**Kick-off: restaurant food serving robot**

Restaurants keep asking us for a robot that takes dishes from the kitchen pass to the table, so that waiters can stay with the guests. It should look like a waiter holding a tray and follow a track on the floor. Our workshop will build 60 a year with ordinary machines and a few outside suppliers. It is a mid-priced product: cost matters, but it stands among guests and must look finished.

**Work**
- Carry 10 kg on the restaurants' own catering tray, 450 x 360 x 40 mm. The tray comes off for washing.
- Tray rim 750 to 1,000 mm above the floor, so that seated guests can reach it.
- Travel at 0.7 m/s or more.
- Run 9 hours on a charge from a 24 V supply, and recharge overnight.
- Staff choose the table, send it home and stop it by hand from behind.

**Room**
- At most 1.45 m high, 550 mm wide and 850 mm long, tray included.
- Turn round within a clear circle of 1.5 m.
- At most 60 kg empty, so that two people can lift it into a van.

**Floor**
- Level, dry indoor floors with no ramps or sills, but tile edges up to 2 mm.
- The track may not be cut into the floor, and must work when dirty.

**Safety**
- Stop within 0.5 m from full speed.
- Notice people, feet, bags and chair legs ahead, and stop for them.
- Empty, stand a sideways push of 75 N at 900 mm height.

**Upkeep**
- Smooth outside that wipes clean, with no cables showing.
- Batteries and electronics are changed with the robot standing.

Processes, materials and suppliers are open.

# The design

I start with the weight. My budget is 42 kg empty, but a first tally of pieces comes nearer 50 kg, so I size the structure for 60 kg all up, or about 590 N. Ten kilograms of food hang well ahead of the body, so the base has to reach forward under the tray.

**Keeping the soup level**

For the track I choose magnetic tape stuck to the floor. A painted line needs no special sensor, but dirt hides it. The tape sensor hangs 28 mm over the floor, about 260 mm ahead of the drive axle, so that it sees a bend before the wheels reach it. A tag reader at the rear tells the robot where it is.

Two driven wheels steer by their difference in speed. An axle in the middle, with castors fore and aft, would swing the tray less. But on six unsprung wheels a 2 mm tile edge can lift the drive wheels, and springs would rock the dishes. So the drives stand at the rear, 404 mm apart, and two castors stand under the nose. The castor treads lie 345 mm ahead of the axle. With a full tray I estimate the centre of mass 145 mm behind the treads and 480 mm high. The drive wheels then carry 145/345 = 42% of the weight, about 248 N.

Four wheels on a rigid base would still rock. I hang both castors on one arm that pivots about its middle, so they share their load and so do the drive wheels. The price is that the front now stands on one point. Empty, the tipping line passes only about 120 mm beside the centre of mass: 412 N x 0.12 m / 0.9 m = 55 N, short of the 75 N asked. So the arm meets a stop at 1.5 degrees, and a fixed foot 180 mm out lands at about the same moment. The lever becomes about 0.18 m, after allowing for the lean, and the push 412 x 0.18 / 0.9 = 82 N. Two more feet, 71 mm behind the axle, catch the robot if it rears up. All four hang 4 mm over the floor, on threads that are set and locked.

**Drive**

Rolling takes about 0.02 x 590 = 12 N. Reaching 0.86 m/s within a metre takes 60 kg x 0.37 m/s² = 22 N. That is 34 N x 0.075 m / 2 = 1.3 N m per wheel. A 24 V planetary gearmotor gives 2.7 N m rated and 5.4 peak; at 110 rpm its 150 mm wheel runs at 0.86 m/s. Tyre grip at a friction of 0.6 is 149 N, so there is enough.

The gearbox shaft shouldn't carry the robot. Each wheel has its own 15 mm axle in two 6202 bearings, and a jaw coupling rated 5 N m, 10 N m peak, brings the torque. The wheel's middle lies only 3 mm outside the outer bearing's middle, which therefore carries 124 x 19/16 = 147 N. A sideways skid adds 0.6 x 124 x 75/16 = 349 N; a 6202 is rated for about 3.7 kN at rest. A milled block holds motor and bearing cartridge in line. It bolts under the base plate, so a whole drive comes off from below.

**A frame inside a figure**

The frame is mild steel: a 4 mm base plate, four 20 x 20 x 2 mm posts, a waist plate and a 50 x 50 x 3 mm shoulder beam on two cheeks. Plates are laser-cut, with tabs and slots that locate them for welding, so 60 a year need little fixturing. An 80 N push at the shoulders bends each post with about 80 x 675 / 8 = 6,750 N mm, or 8.6 MPa.

The base plate alone would be too soft ahead of the posts. With 342 N at the castor pivot it would bend about 2.7 mm, most of the feet's clearance. Two upright ribs, 30 mm high, bring that to about 0.2 mm.

Powered arms would look lively, but guests lift the dishes off themselves. Food and tray weigh about 114 N, 330 mm ahead of the shoulders: 19 N m at each, which motors would have to hold all day. Fixed arms do it for nothing. They are 50 x 80 x 4 mm aluminium tubes, mitred at the elbow and joined by a screwed disc on each side. Each arm ends in a turned shaft with a milled flat. Two M8 screws draw the flat against the beam's rear wall, which levels the arm. With the arm's own weight it holds about 22 N m; over half the flat's 24.7 mm width that takes 1.8 kN, or 3.3 kN with all the load on one arm. Each M8's 9 mm of thread in the aluminium holds about 18 kN.

Sheet hands carry a sheet carrier, and the tray stands on it with two welded studs and knurled nuts. With the nuts off, it lifts out for washing.

**One skin, 60 times a year**

Injection tools for a skirt 800 mm high can't be paid back at this volume, and hand-laid fibreglass costs hours of labour for each shell. I have skirt, torso and head rotomoulded in rigid PVC, each as a closed body that is then trimmed, opened on a router and painted. That gives seamless shapes from simple tools. Most rotomoulded PVC is soft, so the moulder must first prove a rigid grade. The process can't hold close sizes, so the shells carry no tray load. The skirt is screwed fast at its foot only, and its top slides on four guides as it warms.

**Power, stopping and cables**

At an estimated 45 W, nine hours take 405 Wh. Common 20 Ah standby batteries would give 480 Wh new, but only 384 Wh once worn to 80%. So I take two 12 V lead batteries of the same size, made for electric bicycles, with at least 22 Ah at the nine-hour rate: 528 Wh new and 422 Wh worn. Lithium would be lighter, but nearly 14 kg low over the drives gives the tyres grip, and lead costs less. A 3 A charger returns 17 Ah in about 6 hours plus the final phase.

The stop button cuts the drives' contactor and lets relays short each motor through a resistor bolted to the base plate, which needs no processor. Two ultrasonic sensors 100 mm up look for feet and bags; three infrared ones, one in the skirt and two under the tray's front, look for people. Touch panel, return button and stop button are on the back.

Most looms climb inside the frame through bushings, and the tray sensors' leads run through the hollow shoulder shafts and arms. From wrist to sensor each would hang bare for some 250 mm, in view of seated guests. So it leaves the forearm through the inner wall and runs in a printed ABS cover under the carrier, up to a hole behind the sensor. Each head or arm lead ends in a plug at the waist.

**Building and mending it**

The frame is welded and coated, then gets its drives, castors, feet, sensors and boards. The skirt is lowered over it. Batteries go in through the rear hatch, then the torso goes on. The arms slide in through the torso, and their M8 screws are turned through the touch panel's opening. The carrier follows, and the leads' covers are screwed under it from below. Head and tray come last. Batteries, fuses and the boards in the body are changed through the rear openings with the robot standing, and the eye board from behind the visor. Drives, castors and the sensors under the base plate are unscrewed from below.

**Against the brief**

- Payload 10 kg on the given tray: held at the shoulders; the 3 mm carrier's stress and sag, with all dishes at one corner, must still be worked out. Removable: met by two nuts, once two studs are welded under each of the restaurant's own trays, which the buyer has yet to allow. Rim at 873 mm: met.
- Speed: 0.86 m/s by calculation; whether the contact edges allow the 0.7 m/s asked is to be tested.
- Nine hours at 24 V: to be tested. It uses 77% of new batteries. Worn to 80%, their usual end of life, they must still give 405 Wh, so each needs at least 405 / 0.8 / 24 = 21.1 Ah at the nine-hour rate, and has 22. That is a thin margin: it is gone if the measured draw tops 422 / 9 = 46.9 W, and the posts leave no room for a wider pair, so the draw must then come down or the posts move apart. Overnight charge: met by calculation, with 15 hours left for those 6 and the final phase.
- Controls at the back: met.
- Height 1,301 mm, width 486 mm over the elbow screws, length 753 mm with the tray: met.
- Turning circle: met, 1.35 m before the contact edges, which must keep it within 1.5 m. The tray's corners swing 674 mm from the axle's middle, which is the cost of rear drives.
- Mass: met at 42 kg, and still at 50; to be weighed.
- Tile edges of 2 mm: met at full speed, where the nose's climb takes 0.7 J of 22 J. With feet set to 4 mm, the rear ones keep at least 1.6 mm as the wheels drop off an edge. A start with both castors against one takes about 128 N of the motors' 144 N peak, and is to be tested. A higher sill would catch the feet.
- Stopping: about 0.27 m by calculation when the motors brake at a friction of 0.6, counting the load that braking shifts from the drive wheels to the castors, and with no forward tipping. That leaves 0.23 m, or 0.27 s at full speed, for sensors and processor to react; their delay must be measured. With the stop button it is to be tested.
- Noticing obstacles: missed, and the sensors themselves are to be tested. There is no bumper and the tray's rim is bare, so what the sensors miss, the tray touches. Soft contact edges must go on the carrier, ahead of the rim and round its front corners, and across the nose, all clear of the sensors' view, and cut the drives as the stop button does. Their depth, holders and wiring have to be worked out. Braking takes 0.27 m at best and the turning circle leaves the edges only 76 mm at the tray's corners, so the force of a touch at full speed has to be tested and may push the speed under 0.7 m/s.
- Sideways push: 82 N by calculation, a thin margin; to be tested. If it tips, ballast must go on the base plate.
- Service while standing: met for batteries, boards and fuses; missed for the track, tag and ultrasonic sensors and the motors' encoders, for which the robot must be raised or laid down; to be tested for the infrared sensor in the skirt, whose bracket's screws lie behind the driver board. Reaching the sensors under the base plate would take doors in the skirt: does the buyer want them, or may these sensors be the exception? Doors wouldn't free the encoders, which come out only with their drives, so the buyer must accept those as an exception. Wipe-clean skin: missed at the cloth scarf, which unties for the wash but must become a wipeable one unless the buyer accepts it; met elsewhere.
- No cables showing: met. The tray sensors' covers reach from the forearm, with 1 mm of play, to the sensor's tab.
- Track on the floor, readable when dirty: met as to dirt, which doesn't screen a magnet. That the sensor reads the tape from 28 mm up is to be tested.
- Mid price and 60 a year: not costed or timed. Suppliers' quotes and the workshop's hours must be added up before release.

There is no holding brake, so the robot must never be parked on a slope. The drives aren't sealed, so it stays off wet floors.

The model that follows still lacks the contact edges. They hold up its release, and so do the buyer's answers on the doors, the encoders, the studs and the scarf.

design.py (build123d, millimetres) builds the pieces and their assembly, and ends with product, the parts list, where each made piece names the folder of its shop programs. Its other words: bodies: what moves as one, the first standing still; joins: how the copies of a body hold; joints: a tree, each at 0 in the pose drawn; stops: copies that meet at the end of a range; rolls: how it runs on the floor; cables: drawn only; order: each copy with the way it comes from, and how far; show: about six seconds of the product at work; along: threaded on before the wire is fixed; in_place: wound, tied or threaded where it sits; carries: the load of its use; yearly: how many are made in a year; spec: the ratings, loads, sizes and flows of such a product; turn: leaves its place by turning; drives: what moves each axis; tools: tool points with their payload. Part 1 of 5:

FILE: design.py
"""Track-guided waiter robot: two driven wheels, two castors, fixed arms and a tray."""

import math
from collections import namedtuple
from functools import cache

from build123d import *


UP = (Align.CENTER, Align.CENTER, Align.MIN)
DOWN = (Align.CENTER, Align.CENTER, Align.MAX)
SIDES = (1, -1)  # the robot's left (+x) and right


def sin(degrees):
    return math.sin(math.radians(degrees))


def cos(degrees):
    return math.cos(math.radians(degrees))


def tan(degrees):
    return math.tan(math.radians(degrees))


def at(point, z_way=(0, 0, 1), x_way=None):
    """The place at point whose z runs along z_way."""
    return Plane(origin=point, x_dir=x_way, z_dir=z_way).location


def grid(x, y):
    """The four corners of a centred pattern, x and y from its middle."""
    return [(a * x, b * y) for a in SIDES for b in SIDES]


def circle_of(radius, count, start=0):
    return [(radius * cos(start + 360 * k / count), radius * sin(start + 360 * k / count)) for k in range(count)]


PITCH = {3: 0.5, 4: 0.7, 5: 0.8, 6: 1, 8: 1.25}
CLEAR = {3: 3.4, 4: 4.5, 5: 5.5, 6: 6.6, 8: 9}
CLINCH_HOLE = {4: 5.4, 5: 6.4, 6: 8.7}
STANDOFF_HOLE, RIVET_NUT_HOLE = 4.2, 6
INSERT_HOLE = {3: 4, 4: 5}

# A hole that is drilled in a jig: through depth, or blind with the drill going on to "drilled"
Bore = namedtuple("Bore", "at along d depth tap drilled", defaults=(False, 0))


def bores(holes):
    """The solids that these holes take away."""
    solids = []
    for h in holes:
        way = Vector(h.along).normalized()
        solids.append(Solid.make_cylinder(h.d / 2, h.depth + 1, Plane(Vector(h.at) - way, z_dir=way)))
        if h.drilled:
            solids.append(Solid.make_cylinder((h.d - PITCH[h.d]) / 2, h.drilled, Plane(h.at, z_dir=way)))
    return solids


def bent(points, t, radii=None):
    """The section of sheet t thick along a centre line, with an inside radius of t at each corner unless radii says otherwise."""
    points = [Vector(p) for p in points]
    ways = [(b - a).normalized() for a, b in zip(points, points[1:])]
    left = [Vector(-w.Y, w.X) * (t / 2) for w in ways]
    shifts = [left[0], *((a + b) / (1 + u.dot(v)) for a, b, u, v in zip(left, left[1:], ways, ways[1:])), left[-1]]
    outlines = []
    for side in SIDES:
        corners, edges, last = [p + s * side for p, s in zip(points, shifts)], [], points[0] + shifts[0] * side
        for corner, u, v, r in zip(corners[1:], ways, ways[1:], radii or [t] * len(points)):
            reach = (r if u.cross(v).Z * side > 0 else r + t) * tan(u.get_angle(v) / 2)
            edges += [Edge.make_line(last, corner - u * reach), Edge.make_tangent_arc(corner - u * reach, u, corner + v * reach)]
            last = corner + v * reach
        outlines += [*edges, Edge.make_line(last, corners[-1])]
    ends = [Edge.make_line(points[k] - shifts[k], points[k] + shifts[k]) for k in (0, -1)]
    return Face(Wire(outlines + ends))


def turned(profile):
    """A solid of revolution about z from its (radius, z) outline."""
    with BuildPart() as part:
        with BuildSketch(Plane.XZ):
            with BuildLine():
                Polyline(*profile, close=True)
            make_face()
        revolve(axis=Axis.Z)
    return part.part


# ================================================================ catalogue units, to their data sheets
GEARMOTOR_D = 42  # gearbox diameter
GEARMOTOR_MOTOR = 41.8  # motor diameter
GEARMOTOR_GEAR = 50  # gearbox length, longer with each stage
GEARMOTOR_CAN = 67  # motor length behind it
GEARMOTOR_ENC = 14  # encoder's length behind the motor
GEARMOTOR_SOCKET = 25  # from the axis to the mouth of the socket in the encoder cap's side
GEARMOTOR_SHAFT = 12  # shaft diameter
GEARMOTOR_KEY = 4  # width and height of its key, DIN 6885 B
GEARMOTOR_KEY_L = 8  # length of the key
GEARMOTOR_KEY_SEAT = 2.5  # depth of the keyway
GEARMOTOR_E = 22  # shaft length from the front face
GEARMOTOR_BOSS = 25  # centring boss diameter
GEARMOTOR_BH = 2.5  # centring boss height
GEARMOTOR_PCD = 32  # bolt circle
GEARMOTOR_N = 4  # tapped holes
GEARMOTOR_MS = 4  # thread of the holes
GEARMOTOR_DEEP = 8  # depth of the holes


def make_gearmotor_gearbox():
    with BuildPart() as box:
        with Locations((0, 0, -GEARMOTOR_GEAR / 2)):
            Cylinder(GEARMOTOR_D / 2, GEARMOTOR_GEAR)
        chamfer(box.edges(), 0.4)
        with BuildSketch(Plane.XY.offset(-GEARMOTOR_DEEP - 1), Plane.XY.offset(2 - GEARMOTOR_GEAR)):
            Circle(GEARMOTOR_D / 2)
            Circle(GEARMOTOR_D / 2 - 0.4, mode=Mode.SUBTRACT)
        extrude(amount=0.5, mode=Mode.SUBTRACT)  # joints of front cover, ring gear and motor flange
        with Locations((0, 0, GEARMOTOR_BH / 2)):
            Cylinder(GEARMOTOR_BOSS / 2, GEARMOTOR_BH)
        with PolarLocations(GEARMOTOR_PCD / 2, GEARMOTOR_N, 45):
            Cylinder(GEARMOTOR_MS / 2, 2 * GEARMOTOR_DEEP, mode=Mode.SUBTRACT)
        Cylinder(GEARMOTOR_SHAFT / 2 + 0.1, 2 * GEARMOTOR_DEEP, mode=Mode.SUBTRACT)
    return box.part


def make_gearmotor_motor():
    end = -GEARMOTOR_GEAR - GEARMOTOR_CAN
    with BuildPart() as motor:
        with Locations((0, 0, end + GEARMOTOR_CAN / 2)):
            Cylinder(GEARMOTOR_MOTOR / 2, GEARMOTOR_CAN)
        fillet(motor.edges().group_by(Axis.Z)[0], GEARMOTOR_MOTOR * 0.03)
        with Locations((0, 0, end + GEARMOTOR_CAN * 0.45)):
            Cylinder(GEARMOTOR_MOTOR / 2 + 0.08, GEARMOTOR_CAN * 0.6)  # flux ring rolled round the can
        with Locations((0, 0, end - GEARMOTOR_ENC / 2)):
            Cylinder(GEARMOTOR_MOTOR * 0.45, GEARMOTOR_ENC)  # encoder under its cap
        with Locations(at((0, -GEARMOTOR_SOCKET, end - GEARMOTOR_ENC / 2), (0, 1, 0), (1, 0, 0))):
            Box(26, 9, 16, align=UP)  # six-way socket
            Box(24, 7, 7, align=UP, mode=Mode.SUBTRACT)
    return motor.part


def open_keyway(end):
    """The keyway that runs out of a shaft's end at z = end, on its -y side."""
    with BuildPart() as keyway:
        with BuildSketch(Plane.XZ.offset(GEARMOTOR_SHAFT / 2 - GEARMOTOR_KEY_SEAT)):
            with Locations((0, end)):
                SlotCenterToCenter(2 * GEARMOTOR_KEY_L, GEARMOTOR_KEY, rotation=90)
        extrude(amount=GEARMOTOR_KEY)
    return keyway.part


def make_gearmotor_shaft():
    with BuildPart() as shaft:
        with Locations((0, 0, (GEARMOTOR_E - GEARMOTOR_DEEP) / 2)):
            Cylinder(GEARMOTOR_SHAFT / 2, GEARMOTOR_E + GEARMOTOR_DEEP)
        chamfer(shaft.edges().group_by(Axis.Z)[-1], 0.4)
        add(open_keyway(GEARMOTOR_E), mode=Mode.SUBTRACT)
    return shaft.part


def make_coupling_key():
    with BuildPart() as key:
        Box(GEARMOTOR_KEY, GEARMOTOR_KEY, GEARMOTOR_KEY_L, align=(Align.CENTER, Align.MAX, Align.MIN))
        chamfer(key.edges().filter_by(Axis.Z), 0.2)
    return key.part


CASTOR_D = 75  # wheel diameter
CASTOR_W = 25  # tread width
CASTOR_H = 100  # total height, floor to plate top
CASTOR_PL = 77  # plate length
CASTOR_PW = 67  # plate width
CASTOR_PT = 2.5  # plate thickness
CASTOR_HX = 61.5  # bolt holes apart, along the plate's length
CASTOR_HY = 51.5  # bolt holes apart, along its width
CASTOR_HOLE = 8.2  # bolt hole
CASTOR_OFF = 30  # axle behind the swivel axis
CASTOR_HUB = 32  # hub length, between the fork's legs
CASTOR_AXLE = 8  # axle bolt
CASTOR_T = 2.5  # fork sheet thickness
CASTOR_RACE = 50  # diameter of the swivel bearing
CASTOR_RH = 9  # height of the swivel bearing


def make_castor_plate():
    with BuildPart() as plate:
        with Locations((0, 0, -CASTOR_PT / 2)):
            Box(CASTOR_PL, CASTOR_PW, CASTOR_PT)
        fillet(plate.edges().filter_by(Axis.Z), 2.5 * CASTOR_PT)
        with GridLocations(CASTOR_HX, CASTOR_HY, 2, 2):
            Hole(CASTOR_HOLE / 2)
        with Locations((0, 0, -CASTOR_PT)):  # upper ball race
            Cone(0.36 * CASTOR_RACE, 0.46 * CASTOR_RACE, 0.45 * CASTOR_RH, rotation=(180, 0, 0), align=(Align.CENTER, Align.CENTER, Align.MIN))
        floor = CASTOR_PT + CASTOR_RH + CASTOR_T
        with Locations((0, 0, -floor / 2 - 0.2)):  # king pin, riveted under the fork
            Cylinder(CASTOR_AXLE / 2 + 1, floor + 0.4 - CASTOR_PT)
        with Locations((0, 0, -floor - 0.2)):
            Cone(0.8 * CASTOR_AXLE + 1, 0.6 * CASTOR_AXLE, 0.3 * CASTOR_AXLE, rotation=(180, 0, 0), align=(Align.CENTER, Align.CENTER, Align.MIN))
        Cylinder(0.8 * CASTOR_AXLE, CASTOR_PT, mode=Mode.SUBTRACT)  # the pin's head lies sunk in the plate
    return plate.part


def make_castor_fork():
    top, axle = -CASTOR_PT - CASTOR_RH, CASTOR_D / 2 - CASTOR_H
    with BuildPart() as fork:
        with BuildSketch(Plane.YZ):  # bent sheet: a crown and two legs
            with Locations((0, top - CASTOR_H)):
                RectangleRounded(CASTOR_HUB + 2 * CASTOR_T, 2 * CASTOR_H, 2.5 * CASTOR_T)
                RectangleRounded(CASTOR_HUB, 2 * CASTOR_H - 2 * CASTOR_T, 1.5 * CASTOR_T, mode=Mode.SUBTRACT)
        extrude(amount=2 * CASTOR_D, both=True)
        with BuildSketch(Plane.XZ):  # outline from the side
            with Locations((-CASTOR_OFF, axle)):
                Circle(1.3 * CASTOR_AXLE)
            with Locations((0, top - CASTOR_RH / 2)):
                Rectangle(CASTOR_RACE, CASTOR_RH)
            make_hull()
        extrude(amount=CASTOR_D, both=True, mode=Mode.INTERSECT)
        with Locations((0, 0, top)):  # lower ball race
            Cone(CASTOR_RACE / 2, 0.46 * CASTOR_RACE, 0.5 * CASTOR_RH, align=(Align.CENTER, Align.CENTER, Align.MIN))
        with Locations((0, 0, top)):
            Cylinder(CASTOR_AXLE / 2 + 1.1, 3 * CASTOR_RH, mode=Mode.SUBTRACT)
        with Locations(Location((-CASTOR_OFF, 0, axle), (90, 0, 0))):
            Cylinder(CASTOR_AXLE / 2, CASTOR_HUB + 2 * CASTOR_T + 1.6 * CASTOR_AXLE)
        for side in (-1, 1):  # bolt head and nut
            with BuildSketch(Plane((-CASTOR_OFF, side * (CASTOR_HUB / 2 + CASTOR_T), axle), (1, 0, 0), (0, side, 0))):
                RegularPolygon(0.8 * CASTOR_AXLE, 6, major_radius=False)
            extrude(amount=0.65 * CASTOR_AXLE)
    return fork.part


def make_castor_wheel():
    with BuildPart() as wheel:
        with Locations(Location((-CASTOR_OFF, 0, CASTOR_D / 2 - CASTOR_H), (90, 0, 0))):
            Cylinder(CASTOR_D / 2, CASTOR_W)
        fillet(wheel.edges().filter_by(GeomType.CIRCLE), 0.16 * CASTOR_W)
        for side in (-1, 1):
            with Locations(Location((-CASTOR_OFF, side * CASTOR_W / 2, CASTOR_D / 2 - CASTOR_H), (90, 0, 0))):
                Cylinder(0.38 * CASTOR_D, 0.06 * CASTOR_W, mode=Mode.SUBTRACT)  # the rim lies in from the tread
                Cylinder(0.33 * CASTOR_D, 0.6 * CASTOR_W, mode=Mode.SUBTRACT)
        with Locations(Location((-CASTOR_OFF, 0, CASTOR_D / 2 - CASTOR_H), (90, 0, 0))):
            Cylinder(0.9 * CASTOR_AXLE + 2, CASTOR_HUB - 0.4)
            Cylinder(CASTOR_AXLE / 2 + 0.1, 2 * CASTOR_HUB, mode=Mode.SUBTRACT)
    return wheel.part


ESTOP_D = 22  # threaded body in the hole
ESTOP_COLLAR = 29.5  # collar diameter
ESTOP_COLLAR_H = 11  # collar height
ESTOP_HEAD = 40  # mushroom head diameter
ESTOP_HEAD_H = 19  # head height
ESTOP_RISE = 39  # head's top above the panel, without a key
ESTOP_TRAVEL = 5  # travel to the latch
ESTOP_KEY_D = 0  # lock barrel in the head, 0 for twist release
ESTOP_PANEL = 2  # panel thickness that it is drawn for
ESTOP_MAX_PANEL = 5  # thickest panel
ESTOP_NUT = 29  # fixing ring diameter
ESTOP_NUT_H = 6  # fixing ring height
ESTOP_DEEP = 47  # depth behind the panel's front, without solder tabs
ESTOP_BLOCK_W = 10  # width of one contact block
ESTOP_BLOCK_L = 38  # length of the contact blocks
ESTOP_BLOCKS = 1  # contact blocks side by side
ESTOP_SCREW = 5.5  # head of a terminal screw, turned from behind (0: solder tabs)
ESTOP_TERM_W = 0  # solder tab's width (0: screw terminals)
ESTOP_TERM_T = 0  # solder tab's thickness
ESTOP_TERM_L = 0  # solder tab's length


def make_estop_body():
    with BuildPart() as body:
        Cylinder(ESTOP_COLLAR / 2, ESTOP_COLLAR_H, align=(Align.CENTER, Align.CENTER, Align.MIN))
        fillet(body.edges().group_by(Axis.Z)[-1], 1.2)
        Cylinder(ESTOP_D / 2, ESTOP_MAX_PANEL + ESTOP_NUT_H + 2, rotation=(180, 0, 0), align=(Align.CENTER, Align.CENTER, Align.MIN))
        with Locations((0, 0, ESTOP_COLLAR_H)):
            Cylinder(0.41 * ESTOP_D + 0.15, 2 * ESTOP_TRAVEL + 2, mode=Mode.SUBTRACT)  # the head's stem slides here
    return body.part


def make_estop_head():
    with BuildPart() as head:
        with Locations((0, 0, ESTOP_RISE - ESTOP_HEAD_H / 2)):
            Cylinder(ESTOP_HEAD / 2, ESTOP_HEAD_H)
        fillet(head.edges().group_by(Axis.Z)[-1], 0.5 * ESTOP_HEAD_H)
        fillet(head.edges().group_by(Axis.Z)[0], 1.5)
        with Locations((0, 0, ESTOP_COLLAR_H - 0.8)):
            Cylinder(0.41 * ESTOP_D, ESTOP_RISE - ESTOP_COLLAR_H - 2, align=(Align.CENTER, Align.CENTER, Align.MIN))
        if ESTOP_KEY_D:
            with Locations((0, 0, ESTOP_RISE - 1)):
                Cylinder(ESTOP_KEY_D / 2, 5, align=(Align.CENTER, Align.CENTER, Align.MIN))
            with Locations((0, 0, ESTOP_RISE + 4)):
                Box(2, 0.55 * ESTOP_KEY_D, 6, mode=Mode.SUBTRACT)  # keyway
        else:
            with BuildSketch(Plane.XY.offset(ESTOP_RISE)):  # arrows that show the way to turn
                for a in (0, 120, 240):
                    SlotArc(CenterArc((0, 0), 0.19 * ESTOP_HEAD, a, 60), 0.035 * ESTOP_HEAD)
                    with Locations(Location((0.19 * ESTOP_HEAD * math.cos(math.radians(a)), 0.19 * ESTOP_HEAD * math.sin(math.radians(a)), 0), (0, 0, a + 30))):
                        RegularPolygon(0.07 * ESTOP_HEAD, 3)
            extrude(amount=-0.7, mode=Mode.SUBTRACT)
    return head.part


def make_estop_nut():
    with BuildPart() as nut:
        with Locations((0, 0, -ESTOP_PANEL - ESTOP_NUT_H / 2)):
            Cylinder(ESTOP_NUT / 2, ESTOP_NUT_H)
            with PolarLocations(ESTOP_NUT / 2, 12):
                Cylinder(0.05 * ESTOP_NUT, ESTOP_NUT_H, mode=Mode.SUBTRACT)
            Cylinder(ESTOP_D / 2, ESTOP_NUT_H, mode=Mode.SUBTRACT)
    return nut.part


def make_estop_contacts():
    top = -ESTOP_MAX_PANEL - ESTOP_NUT_H - 2
    with BuildPart() as contacts:
        with Locations((0, 0, top - 3)):
            Box(ESTOP_COLLAR, ESTOP_COLLAR, 6)  # coupling on the body's end
        fillet(contacts.edges().filter_by(Axis.Z), 2)
        with Locations((0, 0, (top - 6 - ESTOP_DEEP) / 2)):
            with GridLocations(ESTOP_BLOCK_W, 0, ESTOP_BLOCKS, 1):
                Box(ESTOP_BLOCK_W - 0.3, ESTOP_BLOCK_L, ESTOP_DEEP + top - 6)
        if ESTOP_SCREW:
            with GridLocations(ESTOP_BLOCK_W, ESTOP_BLOCK_L, ESTOP_BLOCKS, 2):
                with Locations((0, 0, 8 - ESTOP_DEEP)):
                    Box(4.5, 12, 4.5, mode=Mode.SUBTRACT)  # the wire goes in at the block's end
            with GridLocations(ESTOP_BLOCK_W, ESTOP_BLOCK_L - 10, ESTOP_BLOCKS, 2):
                with Locations((0, 0, -ESTOP_DEEP)):
                    Cylinder(ESTOP_SCREW / 2 + 0.5, 6, mode=Mode.SUBTRACT)
                with Locations((0, 0, 2.2 - ESTOP_DEEP)):
                    Cylinder(ESTOP_SCREW / 2, 2.4)  # terminal screw, sunk
                with Locations((0, 0, 1 - ESTOP_DEEP)):
                    Box(ESTOP_SCREW, 1, 1.6, mode=Mode.SUBTRACT)
        else:
            with Locations((0, 0, -ESTOP_DEEP - ESTOP_TERM_L / 2)):
                with GridLocations(ESTOP_BLOCK_W, ESTOP_BLOCK_L - 1.6 * ESTOP_TERM_W, ESTOP_BLOCKS, 2):
                    Box(ESTOP_TERM_W, ESTOP_TERM_T, ESTOP_TERM_L)
    return contacts.part


BUTTON_BARREL = 22  # barrel thread, major diameter
BUTTON_HEAD = 25  # head diameter
BUTTON_HEAD_H = 2.2  # head height
BUTTON_BUTTON = 17  # button diameter
BUTTON_RAISE = 0.3  # how far the button stands above the head
BUTTON_TRAVEL = 3  # button travel
BUTTON_THREAD_L = 16  # threaded length behind the panel's front
BUTTON_DEPTH = 30  # depth behind the panel's front, without the tabs
BUTTON_TABS = [[-5.5, 0], [0, 0], [5.5, 0], [0, -5.5], [0, 5.5]]  # tabs' places, x and y
BUTTON_TAB_L = 7  # tab length
BUTTON_NUT = 25  # nut across flats
BUTTON_PANEL = 2  # panel thickness for which the nut is drawn
BUTTON_RING = [19.4]  # diameter of the light ring, on lit sizes


def make_button_body():
    with BuildPart() as body:
        with Locations((0, 0, BUTTON_HEAD_H / 2)):
            Cylinder(BUTTON_HEAD / 2, BUTTON_HEAD_H)
        chamfer(body.edges().sort_by(Axis.Z)[-1], 0.8)
        with Locations((0, 0, -BUTTON_THREAD_L / 2)):
            Cylinder(BUTTON_BARREL / 2, BUTTON_THREAD_L)
        with Locations((0, 0, -BUTTON_DEPTH / 2)):
            Cylinder(BUTTON_BARREL / 2 - 1, BUTTON_DEPTH)  # plastic switch block
        with Locations(*[(x, y, -BUTTON_DEPTH - BUTTON_TAB_L / 2) for x, y in BUTTON_TABS]):
            Box(0.5, 2.2 if BUTTON_BARREL < 14 else 2.8, BUTTON_TAB_L)
        with Locations(*[Location((x, y, -BUTTON_DEPTH - BUTTON_TAB_L + 2), (0, 90, 0)) for x, y in BUTTON_TABS]):
            Cylinder(0.6, 1, mode=Mode.SUBTRACT)
        for ring in BUTTON_RING:  # light ring round the button
            with Locations((0, 0, BUTTON_HEAD_H)):
                Cylinder(ring / 2, 0.5, mode=Mode.SUBTRACT)
        with Locations((0, 0, BUTTON_HEAD_H - 2.6 - BUTTON_TRAVEL)):
            Cylinder(BUTTON_BUTTON / 2 + 0.1, 9, align=(Align.CENTER, Align.CENTER, Align.MIN), mode=Mode.SUBTRACT)
    return body.part


def make_button_button():
    with BuildPart() as button:
        with Locations((0, 0, BUTTON_HEAD_H - 2.5)):
            Cylinder(BUTTON_BUTTON / 2, 2.5 + BUTTON_RAISE, align=(Align.CENTER, Align.CENTER, Align.MIN))
        fillet(button.edges().sort_by(Axis.Z)[-1], 0.25)
    return button.part


def make_button_nut():
    with BuildPart() as nut:
        with BuildSketch(Plane.XY.offset(-BUTTON_PANEL)):
            RegularPolygon(BUTTON_NUT / 2, 6, major_radius=False)
            Circle(BUTTON_BARREL / 2 + 0.04, mode=Mode.SUBTRACT)
        extrude(amount=-3)
    return nut.part


ROCKER_L = 31  # rim length, in front of the panel
ROCKER_W = 25  # rim width
ROCKER_RIM = 2.2  # rim thickness
ROCKER_CUT_L = 28.5  # cut-out length
ROCKER_CUT_W = 22  # cut-out width
ROCKER_PANEL_MIN = 0.8  # thinnest panel
ROCKER_PANEL_MAX = 3  # thickest panel
ROCKER_DEPTH = 17  # body depth behind the panel's front, without the tabs
ROCKER_TILT = 8  # tilt of the rocker to either side
ROCKER_TAB_W = 6.3  # width of the push-on tabs
ROCKER_TAB_L = 9  # length of the tabs
ROCKER_TABS = {"drives in": (0, -5.5), "drives out": (10, -5.5), "controller in": (10, 5.5), "controller out": (0, 5.5)}  # tabs' places, two to a pole


def make_rocker_body():
    with BuildPart() as housing:
        Box(ROCKER_L, ROCKER_W, ROCKER_RIM, align=UP)
        fillet(housing.edges().filter_by(Axis.Z), 1)
        chamfer(housing.faces().sort_by(Axis.Z)[-1].edges(), 0.5)
        Box(ROCKER_CUT_L - 0.3, ROCKER_CUT_W - 0.3, ROCKER_DEPTH, align=DOWN)
        with BuildSketch(Plane.XZ):  # snap wedges at both ends; their slopes take every panel thickness
            end = ROCKER_CUT_L / 2 - 0.2
            Polygon((end, -ROCKER_PANEL_MIN), (end + 0.75, -ROCKER_PANEL_MAX - 0.4), (end, -ROCKER_DEPTH * 0.65), align=None)
            mirror(about=Plane.YZ)
        extrude(amount=ROCKER_CUT_W * 0.22, both=True)
        with Locations((0, 0, -2.5 - ROCKER_L / 10)):  # well for the rocker
            Box(ROCKER_CUT_L - 2.3, ROCKER_CUT_W - 1.7, ROCKER_L, align=UP, mode=Mode.SUBTRACT)
        with Locations(Location((0, 0, ROCKER_RIM / 2), (90, 0, 0))):
            Cylinder(0.65, ROCKER_CUT_W - 0.8, mode=Mode.SUBTRACT)  # the rocker's pivots snap in here
        with Locations(*[(x, y, -ROCKER_DEPTH) for x, y in ROCKER_TABS.values()]):
            Box(0.8, ROCKER_TAB_W, ROCKER_TAB_L, align=DOWN)
        with Locations(*[Location((x, y, -ROCKER_DEPTH - ROCKER_TAB_L * 0.6), (0, 90, 0)) for x, y in ROCKER_TABS.values()]):
            Cylinder(ROCKER_TAB_W / 7, 2, mode=Mode.SUBTRACT)
    return housing.part


def make_rocker_rocker():
    r, slope = ROCKER_CUT_L / 2 - 1.3, tan(ROCKER_TILT)
    top = ROCKER_RIM / 2 + 0.3  # height of the V's bottom above the pivot
    with BuildPart() as level:
        with BuildSketch(Plane.XZ):
            Circle(r)
            Polygon((0, top), (r, top + r * slope), (r, -2), (-r, -2), (-r, top + r * slope), align=None, mode=Mode.INTERSECT)
        extrude(amount=ROCKER_CUT_W / 2 - 1, both=True)
        Cylinder(0.6, ROCKER_CUT_W - 0.9, rotation=(90, 0, 0))
        with BuildSketch(Plane(Location((0.55 * r, 0, top + 0.55 * r * slope), (0, -ROCKER_TILT, 0)))):
            Rectangle(r * 0.4, 0.6)  # I: on
        extrude(amount=-0.2, mode=Mode.SUBTRACT)
        with BuildSketch(Plane(Location((-0.55 * r, 0, top + 0.55 * r * slope), (0, ROCKER_TILT, 0)))):
            Circle(r * 0.2)  # O: off
            Circle(r * 0.2 - 0.5, mode=Mode.SUBTRACT)
        extrude(amount=-0.2, mode=Mode.SUBTRACT)
    with BuildPart() as rocker:  # drawn off, its O end pressed
        with Locations(Location((0, 0, ROCKER_RIM / 2), (0, -ROCKER_TILT, 0))):
            add(level.part)
    return rocker.part


SKID_M = 8  # thread diameter
SKID_STUD = 40  # length of thread above the base
SKID_D = 40  # base diameter
SKID_H = 13  # height of the base
SKID_RIM = 5  # height of the base's rim
SKID_FLOOR = 3  # plastic under the stud's end
SKID_AF = 14  # hexagon on the base, across flats
SKID_HEX = 6  # height of that hexagon


def make_skid_stud():
    with BuildPart() as stud:
        with Locations((0, 0, SKID_FLOOR - SKID_H)):
            Cylinder(SKID_M / 2, SKID_STUD + SKID_H - SKID_FLOOR, align=UP)
        chamfer(stud.edges().sort_by(Axis.Z)[-1], 0.6 * PITCH[SKID_M])
    return stud.part


def make_skid_base():
    with BuildPart() as base:
        with Locations((0, 0, -SKID_H)):
            Cylinder(SKID_D / 2, SKID_RIM, align=UP)
            fillet(base.edges().sort_by(Axis.Z)[-1], 0.4 * SKID_RIM)
            chamfer(base.edges().sort_by(Axis.Z)[0], 0.6)
            with Locations((0, 0, SKID_RIM)):
                Cone(0.36 * SKID_D, 0.58 * SKID_AF, SKID_H - SKID_RIM - SKID_HEX, align=UP)
        with BuildSketch():
            RegularPolygon(SKID_AF / 2, 6, major_radius=False)
        extrude(amount=-SKID_HEX)
        Cylinder(SKID_M / 2, SKID_H - SKID_FLOOR, align=DOWN, mode=Mode.SUBTRACT)
    return base.part


RESISTOR_L = 65  # housing's length
RESISTOR_W = 27  # housing's width, over its fins
RESISTOR_H = 24  # height
RESISTOR_FOOT = 47.5  # width over the feet
RESISTOR_FOOT_T = 3.7  # thickness of the feet
RESISTOR_HOLES = grid(18.5, 17.5)  # screw holes' places
RESISTOR_OVER = 88  # length over the terminals
RESISTOR_PIN = 4  # terminals' diameter


def make_brake_resistor():
    with BuildPart() as resistor:
        with BuildSketch(Plane.XZ):
            Rectangle(RESISTOR_W, RESISTOR_H, align=(Align.CENTER, Align.MIN))
            Rectangle(RESISTOR_FOOT, RESISTOR_FOOT_T, align=(Align.CENTER, Align.MIN))
            with Locations((0, (RESISTOR_H + RESISTOR_FOOT_T) / 2)):
                with GridLocations(RESISTOR_W, 4, 2, 4):  # between the fins
                    Rectangle(5, 2, mode=Mode.SUBTRACT)
        extrude(amount=RESISTOR_L / 2, both=True)
        with Locations(*RESISTOR_HOLES):
            Cylinder(CLEAR[4] / 2, RESISTOR_FOOT_T, align=UP, mode=Mode.SUBTRACT)
        with Locations((0, 0, RESISTOR_H / 2)):
            Cylinder(RESISTOR_PIN / 2, RESISTOR_OVER, rotation=(90, 0, 0))
    return resistor.part


SOCKET_RING = 3  # pins on the circle
SOCKET_MID = 0  # pins in the middle, 0 or 1
SOCKET_PC = 7.6  # pins' circle
SOCKET_PIND = 2  # pin diameter
SOCKET_THREAD = 16  # thread, pitch 1 mm
SOCKET_FRONT = 11.5  # from the panel's back to the front end
SOCKET_FLANGE = 19  # flange diameter
SOCKET_FT = 2.5  # flange thickness
SOCKET_REAR = 16  # diameter behind the flange
SOCKET_BACK = 7.5  # from the panel's back to the insert's end
SOCKET_CUP = 4.5  # length of the solder cups
SOCKET_L = 23.5  # length overall
SOCKET_INSIDE = 13.2  # bore for the plug
SOCKET_NUT = 18  # nut across flats
SOCKET_NUTT = 2  # nut thickness


def make_socket_shell():
    with BuildPart() as shell:
        with BuildSketch(Plane.XY.offset(-SOCKET_BACK)):
            Circle(SOCKET_REAR / 2)
        extrude(amount=SOCKET_BACK)
        with BuildSketch(Plane.XY.offset(-SOCKET_FT)):
            Circle(SOCKET_FLANGE / 2)
        extrude(amount=SOCKET_FT)
        with BuildSketch():
            Circle(SOCKET_THREAD / 2)
        extrude(amount=SOCKET_FRONT)
        chamfer(shell.faces().sort_by(Axis.Z)[-1].edges(), 0.4)
        Cylinder(SOCKET_INSIDE / 2, 3 * SOCKET_L, mode=Mode.SUBTRACT)
        with Locations((0, SOCKET_INSIDE / 2, 0)):  # the slot for the plug's key
            Box(2.2, 1.2, SOCKET_FRONT + 1, align=(Align.CENTER, Align.CENTER, Align.MIN), mode=Mode.SUBTRACT)
    return shell.part


def make_socket_insert():
    with BuildPart() as insert:
        with Locations((0, 0, -SOCKET_BACK)):
            Cylinder(SOCKET_INSIDE / 2 - 0.03, SOCKET_BACK + 1, align=(Align.CENTER, Align.CENTER, Align.MIN))
        with PolarLocations(SOCKET_PC / 2, SOCKET_RING, start_angle=90 + 180 / SOCKET_RING):
            Cylinder(SOCKET_PIND / 2 + 0.03, 3 * SOCKET_L, mode=Mode.SUBTRACT)
        if SOCKET_MID:
            Cylinder(SOCKET_PIND / 2 + 0.03, 3 * SOCKET_L, mode=Mode.SUBTRACT)
    return insert.part


def make_socket_pins():
    with BuildPart() as pins:
        with BuildSketch(Plane.XY.offset(-SOCKET_BACK - SOCKET_CUP)) as ends:
            with PolarLocations(SOCKET_PC / 2, SOCKET_RING, start_angle=90 + 180 / SOCKET_RING):
                Circle(SOCKET_PIND / 2)
            if SOCKET_MID:
                Circle(SOCKET_PIND / 2)
        extrude(amount=SOCKET_L - 2)
        chamfer(pins.faces().group_by(Axis.Z)[-1].edges(), 0.2 * SOCKET_PIND)
        with BuildSketch(Plane.XY.offset(-SOCKET_BACK - SOCKET_CUP)):  # hollow ends for the solder
            with PolarLocations(SOCKET_PC / 2, SOCKET_RING, start_angle=90 + 180 / SOCKET_RING):
                Circle(0.32 * SOCKET_PIND)
            if SOCKET_MID:
                Circle(0.32 * SOCKET_PIND)
        extrude(amount=SOCKET_CUP - 0.5, mode=Mode.SUBTRACT)
    return pins.part


def make_socket_nut():
    with BuildPart() as nut:
        with BuildSketch(Plane.XY.offset(2)):
            RegularPolygon(SOCKET_NUT / 2, 6, major_radius=False)
            Circle(SOCKET_THREAD / 2 + 0.04, mode=Mode.SUBTRACT)
        extrude(amount=SOCKET_NUTT)
    return nut.part


SPEAKER_W = 66  # frame's width, both ways
SPEAKER_DEEP = 33  # depth behind the flange
SPEAKER_CUT = 61  # cut-out
SPEAKER_PITCH = 53  # between the screw holes, both ways
SPEAKER_HOLE = 3.6  # screw hole
SPEAKER_TRAY = 19  # basket depth
SPEAKER_MAG = 45  # magnet diameter
SPEAKER_MAG_T = 8  # magnet thickness
SPEAKER_MAG_ID = 22  # magnet's hole
SPEAKER_PLATE = 3  # thickness of each steel plate at the magnet


def make_speaker_frame():
    a, b = SPEAKER_CUT / 2 - 1.5, min(SPEAKER_MAG / 2 + 3, SPEAKER_CUT / 2 - 2)
    with BuildPart() as frame:
        with BuildSketch(Plane.XZ):  # 0.8 mm sheet, pressed to a bowl
            with BuildLine():
                Polyline((0, -SPEAKER_TRAY), (b, -SPEAKER_TRAY), (a + 0.9, 0), (a + 0.9, 0.8), (a, 0.8), (b - 0.9, -SPEAKER_TRAY + 0.8), (0, -SPEAKER_TRAY + 0.8), close=True)
            make_face()
        revolve(axis=Axis.Z)
        with PolarLocations((a + b) / 2, 4):
            with Locations((0, 0, -SPEAKER_TRAY * 0.48)):
                Box(12, SPEAKER_CUT * 0.42, SPEAKER_TRAY * 0.5, mode=Mode.SUBTRACT)  # windows behind the cone
        with BuildSketch():
            with BuildSketch(mode=Mode.PRIVATE) as rounds:
                Circle(SPEAKER_W / 2)
                with GridLocations(SPEAKER_PITCH, SPEAKER_PITCH, 2, 2):
                    Circle(SPEAKER_HOLE)
            make_hull(rounds.sketch.edges())
            Circle(a, mode=Mode.SUBTRACT)
            with GridLocations(SPEAKER_PITCH, SPEAKER_PITCH, 2, 2):
                Circle(SPEAKER_HOLE / 2, mode=Mode.SUBTRACT)
        extrude(amount=0.8)
        with Locations((0, 0, -SPEAKER_TRAY), (0, 0, -SPEAKER_TRAY - SPEAKER_PLATE - SPEAKER_MAG_T)):
            Cylinder(SPEAKER_MAG / 2 - 1, SPEAKER_PLATE, align=(Align.CENTER, Align.CENTER, Align.MAX))
        with Locations((0, 0, -SPEAKER_TRAY)):
            Cylinder(SPEAKER_MAG_ID / 2 - 2, SPEAKER_DEEP - SPEAKER_TRAY, align=(Align.CENTER, Align.CENTER, Align.MAX))  # the pole
    return frame.part


def make_speaker_magnet():
    with BuildPart() as magnet:
        with Locations((0, 0, -SPEAKER_TRAY - SPEAKER_PLATE)):
            Cylinder(SPEAKER_MAG / 2, SPEAKER_MAG_T, align=(Align.CENTER, Align.CENTER, Align.MAX))
            Cylinder(SPEAKER_MAG_ID / 2, SPEAKER_MAG_T, align=(Align.CENTER, Align.CENTER, Align.MAX), mode=Mode.SUBTRACT)
        chamfer(magnet.edges().filter_by(GeomType.CIRCLE), 0.5)
    return magnet.part


def make_speaker_cone():
    a, c, low, roll = SPEAKER_CUT / 2 - 1.5, SPEAKER_MAG_ID / 2 - 1.4, -SPEAKER_TRAY + 2.5, 0.08 * SPEAKER_W
    with BuildPart() as cone:
        with BuildSketch(Plane.XZ):  # edge, half-round roll, cone and dust cap: one curve drawn twice, 0.4 mm apart
            with BuildLine():
                for z in (0.8, 1.2):
                    Line((a + 1.5, z), (a - 0.5, z))
                    ThreePointArc((a - 0.5, z), (a - 0.5 - roll / 2, z + 0.35 * roll), (a - 0.5 - roll, z))
                    Line((a - 0.5 - roll, z), (c, low + z))
                    ThreePointArc((c, low + z), (c / 2, low + z + 0.26 * c), (0, low + z + 0.35 * c))
                Line((a + 1.5, 0.8), (a + 1.5, 1.2))
                Line((0, low + 0.35 * c + 0.8), (0, low + 0.35 * c + 1.2))
            make_face()
        revolve(axis=Axis.Z)
        with BuildSketch(Plane.XY.offset(0.8)):  # the card ring that holds the edge down
            Circle(SPEAKER_W / 2 - 0.5)
            Circle(a + 0.5, mode=Mode.SUBTRACT)
            with GridLocations(SPEAKER_PITCH, SPEAKER_PITCH, 2, 2):
                Circle(SPEAKER_HOLE, mode=Mode.SUBTRACT)
        extrude(amount=1.2)
    return cone.part


def make_speaker_terminals():
    inner = SPEAKER_MAG / 2 - 0.9
    long = min(SPEAKER_CUT / 2 - 0.8, SPEAKER_MAG / 2 + 8) - inner  # so that the tags pass the cut-out
    with BuildPart() as terminals:
        with Locations((0, -inner, -SPEAKER_TRAY)):
            Box(10, 2.8, 1, align=(Align.CENTER, Align.MAX, Align.MAX))  # fibre board under the bowl's floor
        with Locations((-3, -inner, -SPEAKER_TRAY - 1), (3, -inner, -SPEAKER_TRAY - 1)):
            Box(2.4, long, 0.5, align=(Align.CENTER, Align.MAX, Align.MAX))
    return terminals.part


CIRCLIP_T = 1.5  # ring thickness
CIRCLIP_LUG = 5.4  # height of the lugs, across the ring
CIRCLIP_B = 3.4  # ring's width opposite the gap
CIRCLIP_HOLE = 2.5  # plier holes
CIRCLIP_GROOVE = 37  # groove diameter
CIRCLIP_GAP = 6.8  # gap between the lugs, fitted


def make_circlip_ring():
    outer = CIRCLIP_GROOVE / 2  # it presses on the groove's floor
    reach, across = outer - CIRCLIP_LUG + CIRCLIP_HOLE, CIRCLIP_GAP / 2 + CIRCLIP_HOLE  # a plier hole from the middle of the ring, and of the gap
    turn = math.asin(across / reach)
    with BuildPart() as ring:
        with BuildSketch() as flat:
            Circle(outer + CIRCLIP_B)
            with Locations((0, -0.2 * CIRCLIP_B)):
                Circle(outer - 0.8 * CIRCLIP_B, mode=Mode.SUBTRACT)  # off centre: the ring thins towards its lugs
            with Locations(Location((0, 0, 0), (0, 0, math.degrees(turn)))):
                with Locations((-CIRCLIP_GAP / 4, -outer)):
                    Rectangle(2 * CIRCLIP_HOLE + CIRCLIP_GAP / 2, 2 * CIRCLIP_LUG)
            mirror(about=Plane.YZ)
            Circle(outer, mode=Mode.INTERSECT)
            Rectangle(CIRCLIP_GAP, 2 * outer, align=(Align.CENTER, Align.MAX), mode=Mode.SUBTRACT)
            fillet(flat.vertices(), 0.2 * CIRCLIP_B)
            with Locations(*[(side * across, -reach * math.cos(turn)) for side in (-1, 1)]):
                Circle(CIRCLIP_HOLE / 2, mode=Mode.SUBTRACT)  # for the pliers
        extrude(amount=CIRCLIP_T)
    return ring.part


KEY_B = 5  # width
KEY_H = 5  # height
KEY_L = 16  # length over the round ends
KEY_CHAMFER = 0.3  # chamfer of the long edges


def make_key_key():
    with BuildPart() as key:
        with BuildSketch():
            SlotOverall(KEY_L, KEY_B)
        extrude(amount=KEY_H)
        chamfer(key.faces().sort_by(Axis.Z)[0].edges() + key.faces().sort_by(Axis.Z)[-1].edges(), KEY_CHAMFER)
    return key.part


STUD_M = 4  # thread, major diameter
STUD_L = 16  # length from the sheet, flange included
STUD_FLANGE = 5.5  # flange diameter
STUD_H = 1  # flange thickness
STUD_NECK = 2  # the rolled thread runs out this far from the sheet


def make_weld_stud():
    with BuildPart() as stud:
        Cylinder(STUD_FLANGE / 2, STUD_H, align=UP)
        Cylinder(STUD_M / 2 - PITCH[STUD_M] / 3, STUD_NECK, align=UP)
        with Locations((0, 0, STUD_NECK)):
            Cylinder(STUD_M / 2, STUD_L - STUD_NECK, align=UP)
        chamfer(stud.edges().group_by(Axis.Z)[-1], 0.4)
    return stud.part


KNOB_M = 4  # thread, major diameter
KNOB_L = 16  # length under the head
KNOB_HEAD = 16  # head diameter
KNOB_K = 3.5  # head height
KNOB_N = 46  # grooves of the knurl


def make_knurled_screw():
    with BuildPart() as screw:
        Cylinder(KNOB_HEAD / 2, KNOB_K, align=UP)
        with PolarLocations(KNOB_HEAD / 2, KNOB_N):
            Box(0.6, 0.6, KNOB_K, rotation=(0, 0, 45), align=UP, mode=Mode.SUBTRACT)  # straight knurl
        Cylinder(KNOB_M / 2, KNOB_L, align=DOWN)
        chamfer(screw.faces().sort_by(Axis.Z)[0].edges(), 0.4)
    return screw.part


CLIP_D = 12  # diameter of the cable or bundle that it holds
CLIP_W = 10  # width of the band
CLIP_T = 1.2  # thickness of the band
CLIP_BEND = 1  # inner radius of the upper leg's bend
CLIP_HOLE = 4.4  # screw hole
CLIP_HX = 14.0  # from the cable's axis to the screw
CLIP_END = 19.0  # from the cable's axis to the legs' end


def make_clip_band():
    r, b = CLIP_D / 2 + CLIP_T / 2, CLIP_BEND + CLIP_T / 2  # to the middle of the band: the loop, the upper leg's bend
    zl, zu = r + CLIP_T / 2, 1.5 * CLIP_T + 0.2
    fall = math.asin((zl - zu - b) / (r + b))
    xb = (r + b) * math.cos(fall)
    deg = math.degrees(fall)
    with BuildPart() as band:
        with BuildLine(Plane.XZ) as path:
            Line((CLIP_END, CLIP_T / 2), (0, CLIP_T / 2))
            CenterArc((0, zl), r, -90, -270 - deg)
            CenterArc((xb, zu + b), b, 180 - deg, 90 + deg)
            Line((xb, zu), (CLIP_END, zu))
        with BuildSketch(Plane(origin=(CLIP_END, 0, CLIP_T / 2), x_dir=(0, 1, 0), z_dir=(-1, 0, 0))):
            Rectangle(CLIP_W, CLIP_T)
        sweep(path=path.line)
        with Locations((CLIP_HX, 0)):
            Cylinder(CLIP_HOLE / 2, 10, mode=Mode.SUBTRACT)
        fillet(band.edges().filter_by(Axis.Z).group_by(Axis.X)[-1], 0.4 * CLIP_W)  # the legs' rounded ends
    return band.part


RIVET_NUT_D = 4  # thread
RIVET_NUT_BODY = 5.9  # body diameter
RIVET_NUT_HEAD = 9  # head diameter
RIVET_NUT_HT = 1  # head thickness
RIVET_NUT_L = 11  # whole length before setting
RIVET_NUT_TL = 4.5  # threaded length, at the far end
RIVET_NUT_NECK = 4.7  # bore of the thin-walled neck


def make_rivet_nut_nut():
    with BuildPart() as nut:
        Cylinder(RIVET_NUT_HEAD / 2, RIVET_NUT_HT, align=(Align.CENTER, Align.CENTER, Align.MIN))
        Cylinder(RIVET_NUT_BODY / 2, RIVET_NUT_L - RIVET_NUT_HT, align=(Align.CENTER, Align.CENTER, Align.MAX))
        chamfer(nut.faces().sort_by(Axis.Z)[0].edges(), 0.4)
        with Locations((0, 0, (RIVET_NUT_HT - RIVET_NUT_L) / 2 - 0.3)):
            with PolarLocations(RIVET_NUT_BODY / 2, 24):  # straight knurl
                Box(0.3, 0.06 * RIVET_NUT_BODY, RIVET_NUT_L - RIVET_NUT_HT - 0.6, mode=Mode.SUBTRACT)
        Cylinder(RIVET_NUT_D / 2, 3 * RIVET_NUT_L, mode=Mode.SUBTRACT)
        with Locations((0, 0, RIVET_NUT_HT - RIVET_NUT_L + RIVET_NUT_TL)):  # the neck that folds
            Cylinder(RIVET_NUT_NECK / 2, RIVET_NUT_L, align=(Align.CENTER, Align.CENTER, Align.MIN), mode=Mode.SUBTRACT)
    return nut.part


# ================================================================ skin
WALL = 3.5  # body shells
HEM_Z, WAIST_Z, SKIRT_TOP, NECK_Z = 25, 798, 818, 1025
TRIM = 14  # each shell is moulded shut this far past its open end
BASE_HALF, NOSE, TAIL = 200, 335, 232  # the nose covers castors that stand far enough ahead for a full tray, the tail the batteries
# Rows: height, half width, reach to the front and to the back, fullness of the front and of the back (2 is an ellipse)
SKIRT_ROWS = [
    (HEM_Z - TRIM, BASE_HALF, NOSE, TAIL, 5, 2.1),
    (80, BASE_HALF, NOSE, TAIL, 5, 2.1),
    (125, BASE_HALF, NOSE, TAIL, 5, 2.1),
    (165, 195, 324, TAIL, 3.2, 2),
    (205, 189, 292, 229, 2.3, 2),
    (240, 184, 243, 225, 2, 2),
    (270, 180, 201, 221, 2, 2),
    (305, 177, 180, 216, 2, 2),
    (360, 171, 171, 209, 2, 2),
    (450, 162, 162, 197, 2, 2),
    (530, 155, 154, 184, 2, 2),
    (620, 148, 143, 163, 2.1, 2.1),
    (700, 142, 130, 141, 2.4, 2.3),
    (760, 138, 120, 123, 2.7, 2.4),
    (WAIST_Z, 132, 111, 111, 2.8, 2.4),
    (SKIRT_TOP, 130, 109, 109, 2.8, 2.4),
]
TORSO_ROWS = [
    (WAIST_Z - TRIM, 138, 117, 117, 2.8, 2.4),
    (802, 138, 117, 117, 2.8, 2.4),
    (822, 142, 118, 119, 2.8, 2.4),
    (845, 163, 122, 126, 2.9, 2.6),
    (870, 176, 128, 132, 3, 2.7),
    (900, 178, 127, 136, 3.2, 2.7),
    (930, 178, 116, 135, 3.2, 2.6),
    (970, 167, 96, 121, 3.1, 2.4),
    (1000, 133, 74, 92, 2.7, 2.2),
    (1018, 84, 57, 64, 2.2, 2.1),
    (NECK_Z, 50, 49, 50, 2, 2),
]
AXLE_Y, AXLE_Z = 140, 75
POD_HALF, POD_R, POD_EDGE = 238, 108, 52  # the wheel arches
SKIRT_EDGE = 6.5  # round the top, and the blend into the arches
SHOULDER_Y, SHOULDER_Z = 5, 906
PAD_R, PAD_X, PAD_EDGE = 52, 183, 6  # round pad under each arm
DISH_R, DISH_AT = 260, (0, -283, 1131)  # the dished neckline
BACK_Y = 120  # flat for the touch panel
FLAT_LOW, FLAT_HIGH = (198, 185), (106, 750)  # y, z: flat for the hatch and the control panel
FLAT_LEAN = math.degrees(math.atan2(FLAT_LOW[0] - FLAT_HIGH[0], FLAT_HIGH[1] - FLAT_LOW[1]))
FLAT = Plane((0, *FLAT_LOW), (-1, 0, 0), (0, cos(FLAT_LEAN), sin(FLAT_LEAN)))  # y runs up the flat, z out of it

HEAD_AT = Vector(0, -6, 1191)  # the head's pieces are built about this point
HEAD_HALF, HEAD_LONG, HEAD_UP, HEAD_DOWN = 120, 132, 110, 148
HEAD_WALL, CHIN = 3, -138
VISOR_Y, VISOR_Z = -42, 17  # the line through the visor's two points
VISOR_UP, VISOR_DOWN = 40, 66  # its edges lie in two planes through that line
VISOR_T, VISOR_GAP = 3, 0.2


def spread(rows, count):
    """Rows at even steps, on curves that pass through the given ones and never overshoot them."""
    steps = [math.hypot(b[0] - a[0], max(abs(v - u) for u, v in zip(a[1:4], b[1:4]))) for a, b in zip(rows, rows[1:])]
    rates = [[(v - u) / h for u, v in zip(a, b)] for a, b, h in zip(rows, rows[1:], steps)]
    slopes = [rates[0], *([2 * p * q / (p + q) if p * q > 0 else 0 for p, q in zip(a, b)] for a, b in zip(rates, rates[1:])), rates[-1]]
    out = []
    for i in range(count):
        s, k = i * sum(steps) / (count - 1), 0
        while k < len(steps) - 1 and s > steps[k]:
            s, k = s - steps[k], k + 1
        t, h = s / steps[k], steps[k]
        out.append([(1 + 2 * t) * (1 - t) ** 2 * a + t * (1 - t) ** 2 * h * p + t * t * (3 - 2 * t) * b + t * t * (t - 1) * h * q
                    for a, b, p, q in zip(rows[k], rows[k + 1], slopes[k], slopes[k + 1])])
    return out


def ring(z, half, front, back, n_front, n_back, count=32):
    """Points round one row, from the middle of the back."""
    points = []
    for k in range(count):
        u, v = -sin(360 * k / count), cos(360 * k / count)
        deep, n = (back, n_back) if v > 0 else (front, n_front)
        r = (abs(u) ** n + abs(v) ** n) ** (-1 / n)
        points.append(Vector(half * u * r, deep * v * r, z))
    return points


def lofted(rows, count, inset):
    """A smooth upright body through rows, its whole surface moved in by inset."""
    ends = {0: rows[0][0] + inset, count - 1: rows[-1][0] - inset}
    grid, wires = [ring(*row) for row in spread(rows, count)], []
    for i, points in enumerate(grid):
        below, above, moved = grid[max(i - 1, 0)], grid[min(i + 1, count - 1)], []
        for k, point in enumerate(points):
            normal = (points[(k + 1) % len(points)] - points[k - 1]).cross(above[k] - below[k]).normalized()
            p = point - normal * inset
            moved.append(Vector(p.X, p.Y, ends.get(i, p.Z)))
        wires.append(Wire([Edge.make_spline(moved, periodic=True, parameters=list(range(len(moved) + 1)))]))
    return Solid.make_loft(wires)


@cache
def skirt_cone(inset=0.0):
    return lofted(SKIRT_ROWS, 36, inset)


@cache
def skirt_body(inset=0.0):
    """Skirt and base as one solid: the cone, flat at the back, and the arches over the wheels."""
    with BuildPart() as arches:
        with BuildSketch(Plane.YZ):
            with Locations((AXLE_Y, AXLE_Z)):
                SlotCenterPoint((0, -POD_R), (0, 0), 2 * (POD_R - inset))
        extrude(amount=POD_HALF - inset, both=True)
        ends = arches.faces().filter_by(Plane.YZ)
        fillet([edge for end in ends for edge in end.edges()], POD_EDGE - inset)
        split(bisect_by=Plane.XY.offset(HEM_Z - TRIM + inset))
    with BuildPart() as body:
        add(skirt_cone(inset))
        with BuildSketch(Plane.YZ) as flat:
            (y0, z0), (y1, z1) = FLAT_LOW, FLAT_HIGH
            Polygon((y0, z0), (y0 + 90, z0 - 90), (y0 + 90, z1 + 90), (y1 + 25, z1 + 90), (y1, z1), align=None)
            fillet(flat.vertices().sort_by(Axis.X)[:2], 20)
            if inset:
                offset(amount=inset)
        extrude(amount=BASE_HALF, both=True, mode=Mode.SUBTRACT)
        add(arches.part)
        fillet(body.faces().sort_by(Axis.Z)[-1].edges(), SKIRT_EDGE - inset)
        cone = body.faces().sort_by(SortBy.AREA)[-1]
        fillet([edge for edge in cone.edges() if edge.bounding_box().max.Z > HEM_Z and arches.part.distance_to(edge @ 0.5) < 0.1], SKIRT_EDGE + inset)
    return body.part


@cache
def torso_body(inset=0.0):
    """The chest as one solid, with its shoulder pads, its dished neckline and its flat back."""
    with BuildPart() as pads:
        with Locations((0, 0, SHOULDER_Z)):
            Cylinder(PAD_R - inset, 2 * (PAD_X - inset), rotation=(0, 90, 0))
        fillet(pads.edges().filter_by(GeomType.CIRCLE), PAD_EDGE - inset)
    with BuildPart() as body:
        add(lofted(TORSO_ROWS, 40, inset))
        with Locations(DISH_AT):
            Sphere(DISH_R + inset, mode=Mode.SUBTRACT)
        with Locations((0, BACK_Y - inset, SHOULDER_Z)):
            Box(2 * PAD_X, 50, 2 * PAD_X, align=(Align.CENTER, Align.MIN, Align.CENTER), mode=Mode.SUBTRACT)
        add(pads.part)
    return body.part


@cache
def egg(out=0.0):
    """The head's outer body, grown by out."""
    half = HEAD_HALF + out
    with BuildPart() as turned:
        with BuildSketch(Plane.XZ):
            with BuildLine():
                points = [(half * sin(a), ((HEAD_UP if a < 90 else HEAD_DOWN) + out) * cos(a)) for a in range(0, 181, 15)]
                Spline(*points, tangents=((1, 0), (-1, 0)))
                Line(points[-1], points[0])
            make_face()
        revolve(axis=Axis.Z)
    return scale(turned.part.rotate(Axis.Z, 90), (1, (HEAD_LONG + out) / half, 1), about=(0, 0, 0), mode=Mode.PRIVATE)

def lune():
    """The wedge between the planes of the visor's edges."""
    y, z = VISOR_Y, VISOR_Z
    with BuildPart() as wedge:
        with BuildSketch(Plane.YZ):
            Polygon((y, z), (y - 300 * cos(VISOR_UP), z + 300 * sin(VISOR_UP)), (y - 300 * cos(VISOR_UP), z - 300 * sin(VISOR_DOWN)),
                    (y - 300 * cos(VISOR_DOWN), z - 300 * sin(VISOR_DOWN)), align=None)
        extrude(amount=HEAD_LONG, both=True)
    return wedge.part


@cache
def head_body(inset=0.0):
    with BuildPart() as body:
        add(egg(-inset))
        split(bisect_by=Plane.XY.offset(CHIN + inset))
    return body.part


def on_egg(y, z, side, out=0.0):
    """The point of the head's side at y and z, moved out by out, and the way that the surface faces there."""
    high = HEAD_UP if z > 0 else HEAD_DOWN
    x = side * HEAD_HALF * math.sqrt(1 - (y / HEAD_LONG) ** 2 - (z / high) ** 2)
    normal = Vector(x / HEAD_HALF**2, y / HEAD_LONG**2, z / high**2).normalized()
    return Vector(x, y, z) + normal * out, normal


# ================================================================ shells and covers
TOP_OPENING = (226, 108, 10)  # the frame passes through the skirt's top
# The skirt is screwed fast at its foot only; its top slides on four guides, which take up the scatter of moulding and frame and 0.7 mm of growth in 15 K
WAIST_SCREWS = grid(50, 80)
GUIDE_D, GUIDE_LONG, GUIDE_HOLE, WAIST_GAP = 8, 15, 10, 2
BRACKET_Z = 102
BRACKET_SPOTS = [((BASE_HALF, 0), (1, 0)), ((-BASE_HALF, 0), (-1, 0)), ((0, -NOSE), (0, -1))]  # place on the skirt, way out
EYE_SLOT, EYE_SLOT_Z = (14, 32, 3.5), 417  # the obstacle sensor looks through it
SONAR_X, SONAR_Z, SONAR_WINDOW = 70, 100, 28  # two ultrasonic sensors look out of the nose for feet, bags and chair legs
COVER_T = 2
HATCH_AT, HATCH, HATCH_OPENING = (0, 200), (190, 384), (164, 356, 10)  # on the flat; the batteries pass through it
HATCH_SCREWS = [*grid(88, 171), *grid(88, 57)]
PANEL_AT, PANEL, PANEL_OPENING = (0, 484), (146, 156), (116, 126, 10)
PANEL_SCREWS = grid(66, 71)
COVER_SCREWS = [(centre, spot) for centre, spots in ((HATCH_AT, HATCH_SCREWS), (PANEL_AT, PANEL_SCREWS)) for spot in spots]
WIDE_HOLE = 5  # for M4, where a shell meets metal: 15 K moves the hatch's corner screws by 0.14 of their 0.5 of play


def on_flat(centre, spot=(0, 0), out=0.0):
    return FLAT.location * Pos(centre[0] + spot[0], centre[1] + spot[1], out)


SKIRT_HOLES = [
    *[Bore((x, y, BRACKET_Z), (-u, -v, 0), WIDE_HOLE, WALL + 1) for (x, y), (u, v) in BRACKET_SPOTS],
    *[Bore((x, y, SKIRT_TOP), (0, 0, -1), GUIDE_HOLE, WALL + 1) for x, y in WAIST_SCREWS],
    *[Bore(on_flat(centre, spot).position, -FLAT.z_dir, INSERT_HOLE[4], WALL + 1) for centre, spot in COVER_SCREWS],
]


def make_skirt():
    with BuildPart() as skirt:
        add(skirt_body())
        add(skirt_body(WALL), mode=Mode.SUBTRACT)
        with Locations((0, 0, HEM_Z)):
            Box(3 * NOSE, 3 * NOSE, 2 * TRIM, align=DOWN, mode=Mode.SUBTRACT)
        with BuildSketch(Plane.XY.offset(SKIRT_TOP)):
            RectangleRounded(*TOP_OPENING)
        extrude(amount=WALL + 1, both=True, mode=Mode.SUBTRACT)
        with BuildSketch(FLAT):
            with Locations(HATCH_AT):
                RectangleRounded(*HATCH_OPENING)
            with Locations(PANEL_AT):
                RectangleRounded(*PANEL_OPENING)
        extrude(amount=WALL + 1, both=True, mode=Mode.SUBTRACT)
        with BuildSketch(Plane.XZ):
            with Locations((0, EYE_SLOT_Z)):
                RectangleRounded(*EYE_SLOT)
            with Locations(*[(side * SONAR_X, SONAR_Z) for side in SIDES]):
                Circle(SONAR_WINDOW / 2)
        extrude(amount=NOSE + 1, mode=Mode.SUBTRACT)
        add(bores(SKIRT_HOLES), mode=Mode.SUBTRACT)
    return skirt.part


NECK_D = 40  # the neck tube's turned top
NECK_HOLE = 42  # with play, so that the torso is centred on the shoulders before it is screwed down
NECK_SCREWS = circle_of(31, 4)
SHOULDER_HOLE = 73
SCREEN_Z, SCREEN_OPENING = 908, (130, 80, 6)
SCREEN_SCREWS = grid(71, 30)
TORSO_HOLES = [
    *[Bore((x, y, NECK_Z), (0, 0, -1), WIDE_HOLE, WALL + 1) for x, y in NECK_SCREWS],
    *[Bore((x, BACK_Y, SCREEN_Z + z), (0, -1, 0), INSERT_HOLE[3], WALL + 1) for x, z in SCREEN_SCREWS],
]


def make_torso():
    with BuildPart() as torso:
        add(torso_body())
        add(torso_body(WALL), mode=Mode.SUBTRACT)
        with Locations((0, 0, WAIST_Z)):
            Box(2 * PAD_X, 2 * PAD_X, 2 * TRIM, align=DOWN, mode=Mode.SUBTRACT)
        with Locations((0, 0, NECK_Z)):
            Cylinder(NECK_HOLE / 2, 4 * WALL, mode=Mode.SUBTRACT)
        with Locations(*[at((side * PAD_X, SHOULDER_Y, SHOULDER_Z), (1, 0, 0)) for side in SIDES]):
            Cylinder(SHOULDER_HOLE / 2, 4 * WALL, mode=Mode.SUBTRACT)
        with BuildSketch(Plane.XZ.offset(-BACK_Y)):
            with Locations((0, SCREEN_Z)):
                RectangleRounded(*SCREEN_OPENING)
        extrude(amount=WALL + 1, both=True, mode=Mode.SUBTRACT)
        add(bores(TORSO_HOLES), mode=Mode.SUBTRACT)
    return torso.part


PLATE_WIDE, PLATE_LOW, PLATE_HIGH = 290, 438, 548  # the name plate
PLATE_T, PLATE_GLUE = 1, 0.1


def make_name_plate():
    with BuildPart() as plate:
        with Locations((0, 0, PLATE_LOW)):
            Box(PLATE_WIDE, BASE_HALF, PLATE_HIGH - PLATE_LOW, align=(Align.CENTER, Align.MAX, Align.MIN))
        add(skirt_cone(-PLATE_GLUE - PLATE_T), mode=Mode.INTERSECT)
        add(skirt_cone(-PLATE_GLUE), mode=Mode.SUBTRACT)
    return plate.part


SWITCH_SPOT, SOCKET_SPOT = (35, 30), (-35, 30)
HATCH_VENTS = [(0, end * (120 + 10 * k)) for end in SIDES for k in range(4)]


def make_hatch():
    with BuildPart() as hatch:
        with BuildSketch():
            RectangleRounded(*HATCH, 10)
            with Locations(*HATCH_SCREWS):
                Circle(WIDE_HOLE / 2, mode=Mode.SUBTRACT)
            with Locations(SWITCH_SPOT):
                Rectangle(ROCKER_CUT_W, ROCKER_CUT_L + 0.2, mode=Mode.SUBTRACT)
            with Locations(SOCKET_SPOT):
                Circle(SOCKET_THREAD / 2 + 0.1, mode=Mode.SUBTRACT)
            with Locations(*HATCH_VENTS):  # air for the batteries and the driver
                SlotOverall(90, 4, mode=Mode.SUBTRACT)
        extrude(amount=COVER_T)
    return hatch.part


STOP_SPOT, BUTTON_SPOT, SPEAKER_SPOT = (-30, 36), (36, 36), (0, -26)
BUTTON_HOLE = 22.3  # IEC 60947 panel hole
SPEAKER_SCREWS = [(SPEAKER_SPOT[0] + x, SPEAKER_SPOT[1] + y) for x, y in grid(SPEAKER_PITCH / 2, SPEAKER_PITCH / 2)]


def make_control_panel():
    with BuildPart() as panel:
        with BuildSketch():
            RectangleRounded(*PANEL, 10)
            with Locations(*PANEL_SCREWS):
                Circle(WIDE_HOLE / 2, mode=Mode.SUBTRACT)
            with Locations(STOP_SPOT, BUTTON_SPOT):
                Circle(BUTTON_HOLE / 2, mode=Mode.SUBTRACT)
            for k, length in enumerate((26, 44, 52, 54, 52, 44, 26)):  # speaker grille
                with Locations((SPEAKER_SPOT[0], SPEAKER_SPOT[1] + 7 * (k - 3))):
                    SlotOverall(length, 3, mode=Mode.SUBTRACT)
            with Locations(*SPEAKER_SCREWS):
                Circle(STANDOFF_HOLE / 2, mode=Mode.SUBTRACT)
        extrude(amount=COVER_T)
    return panel.part
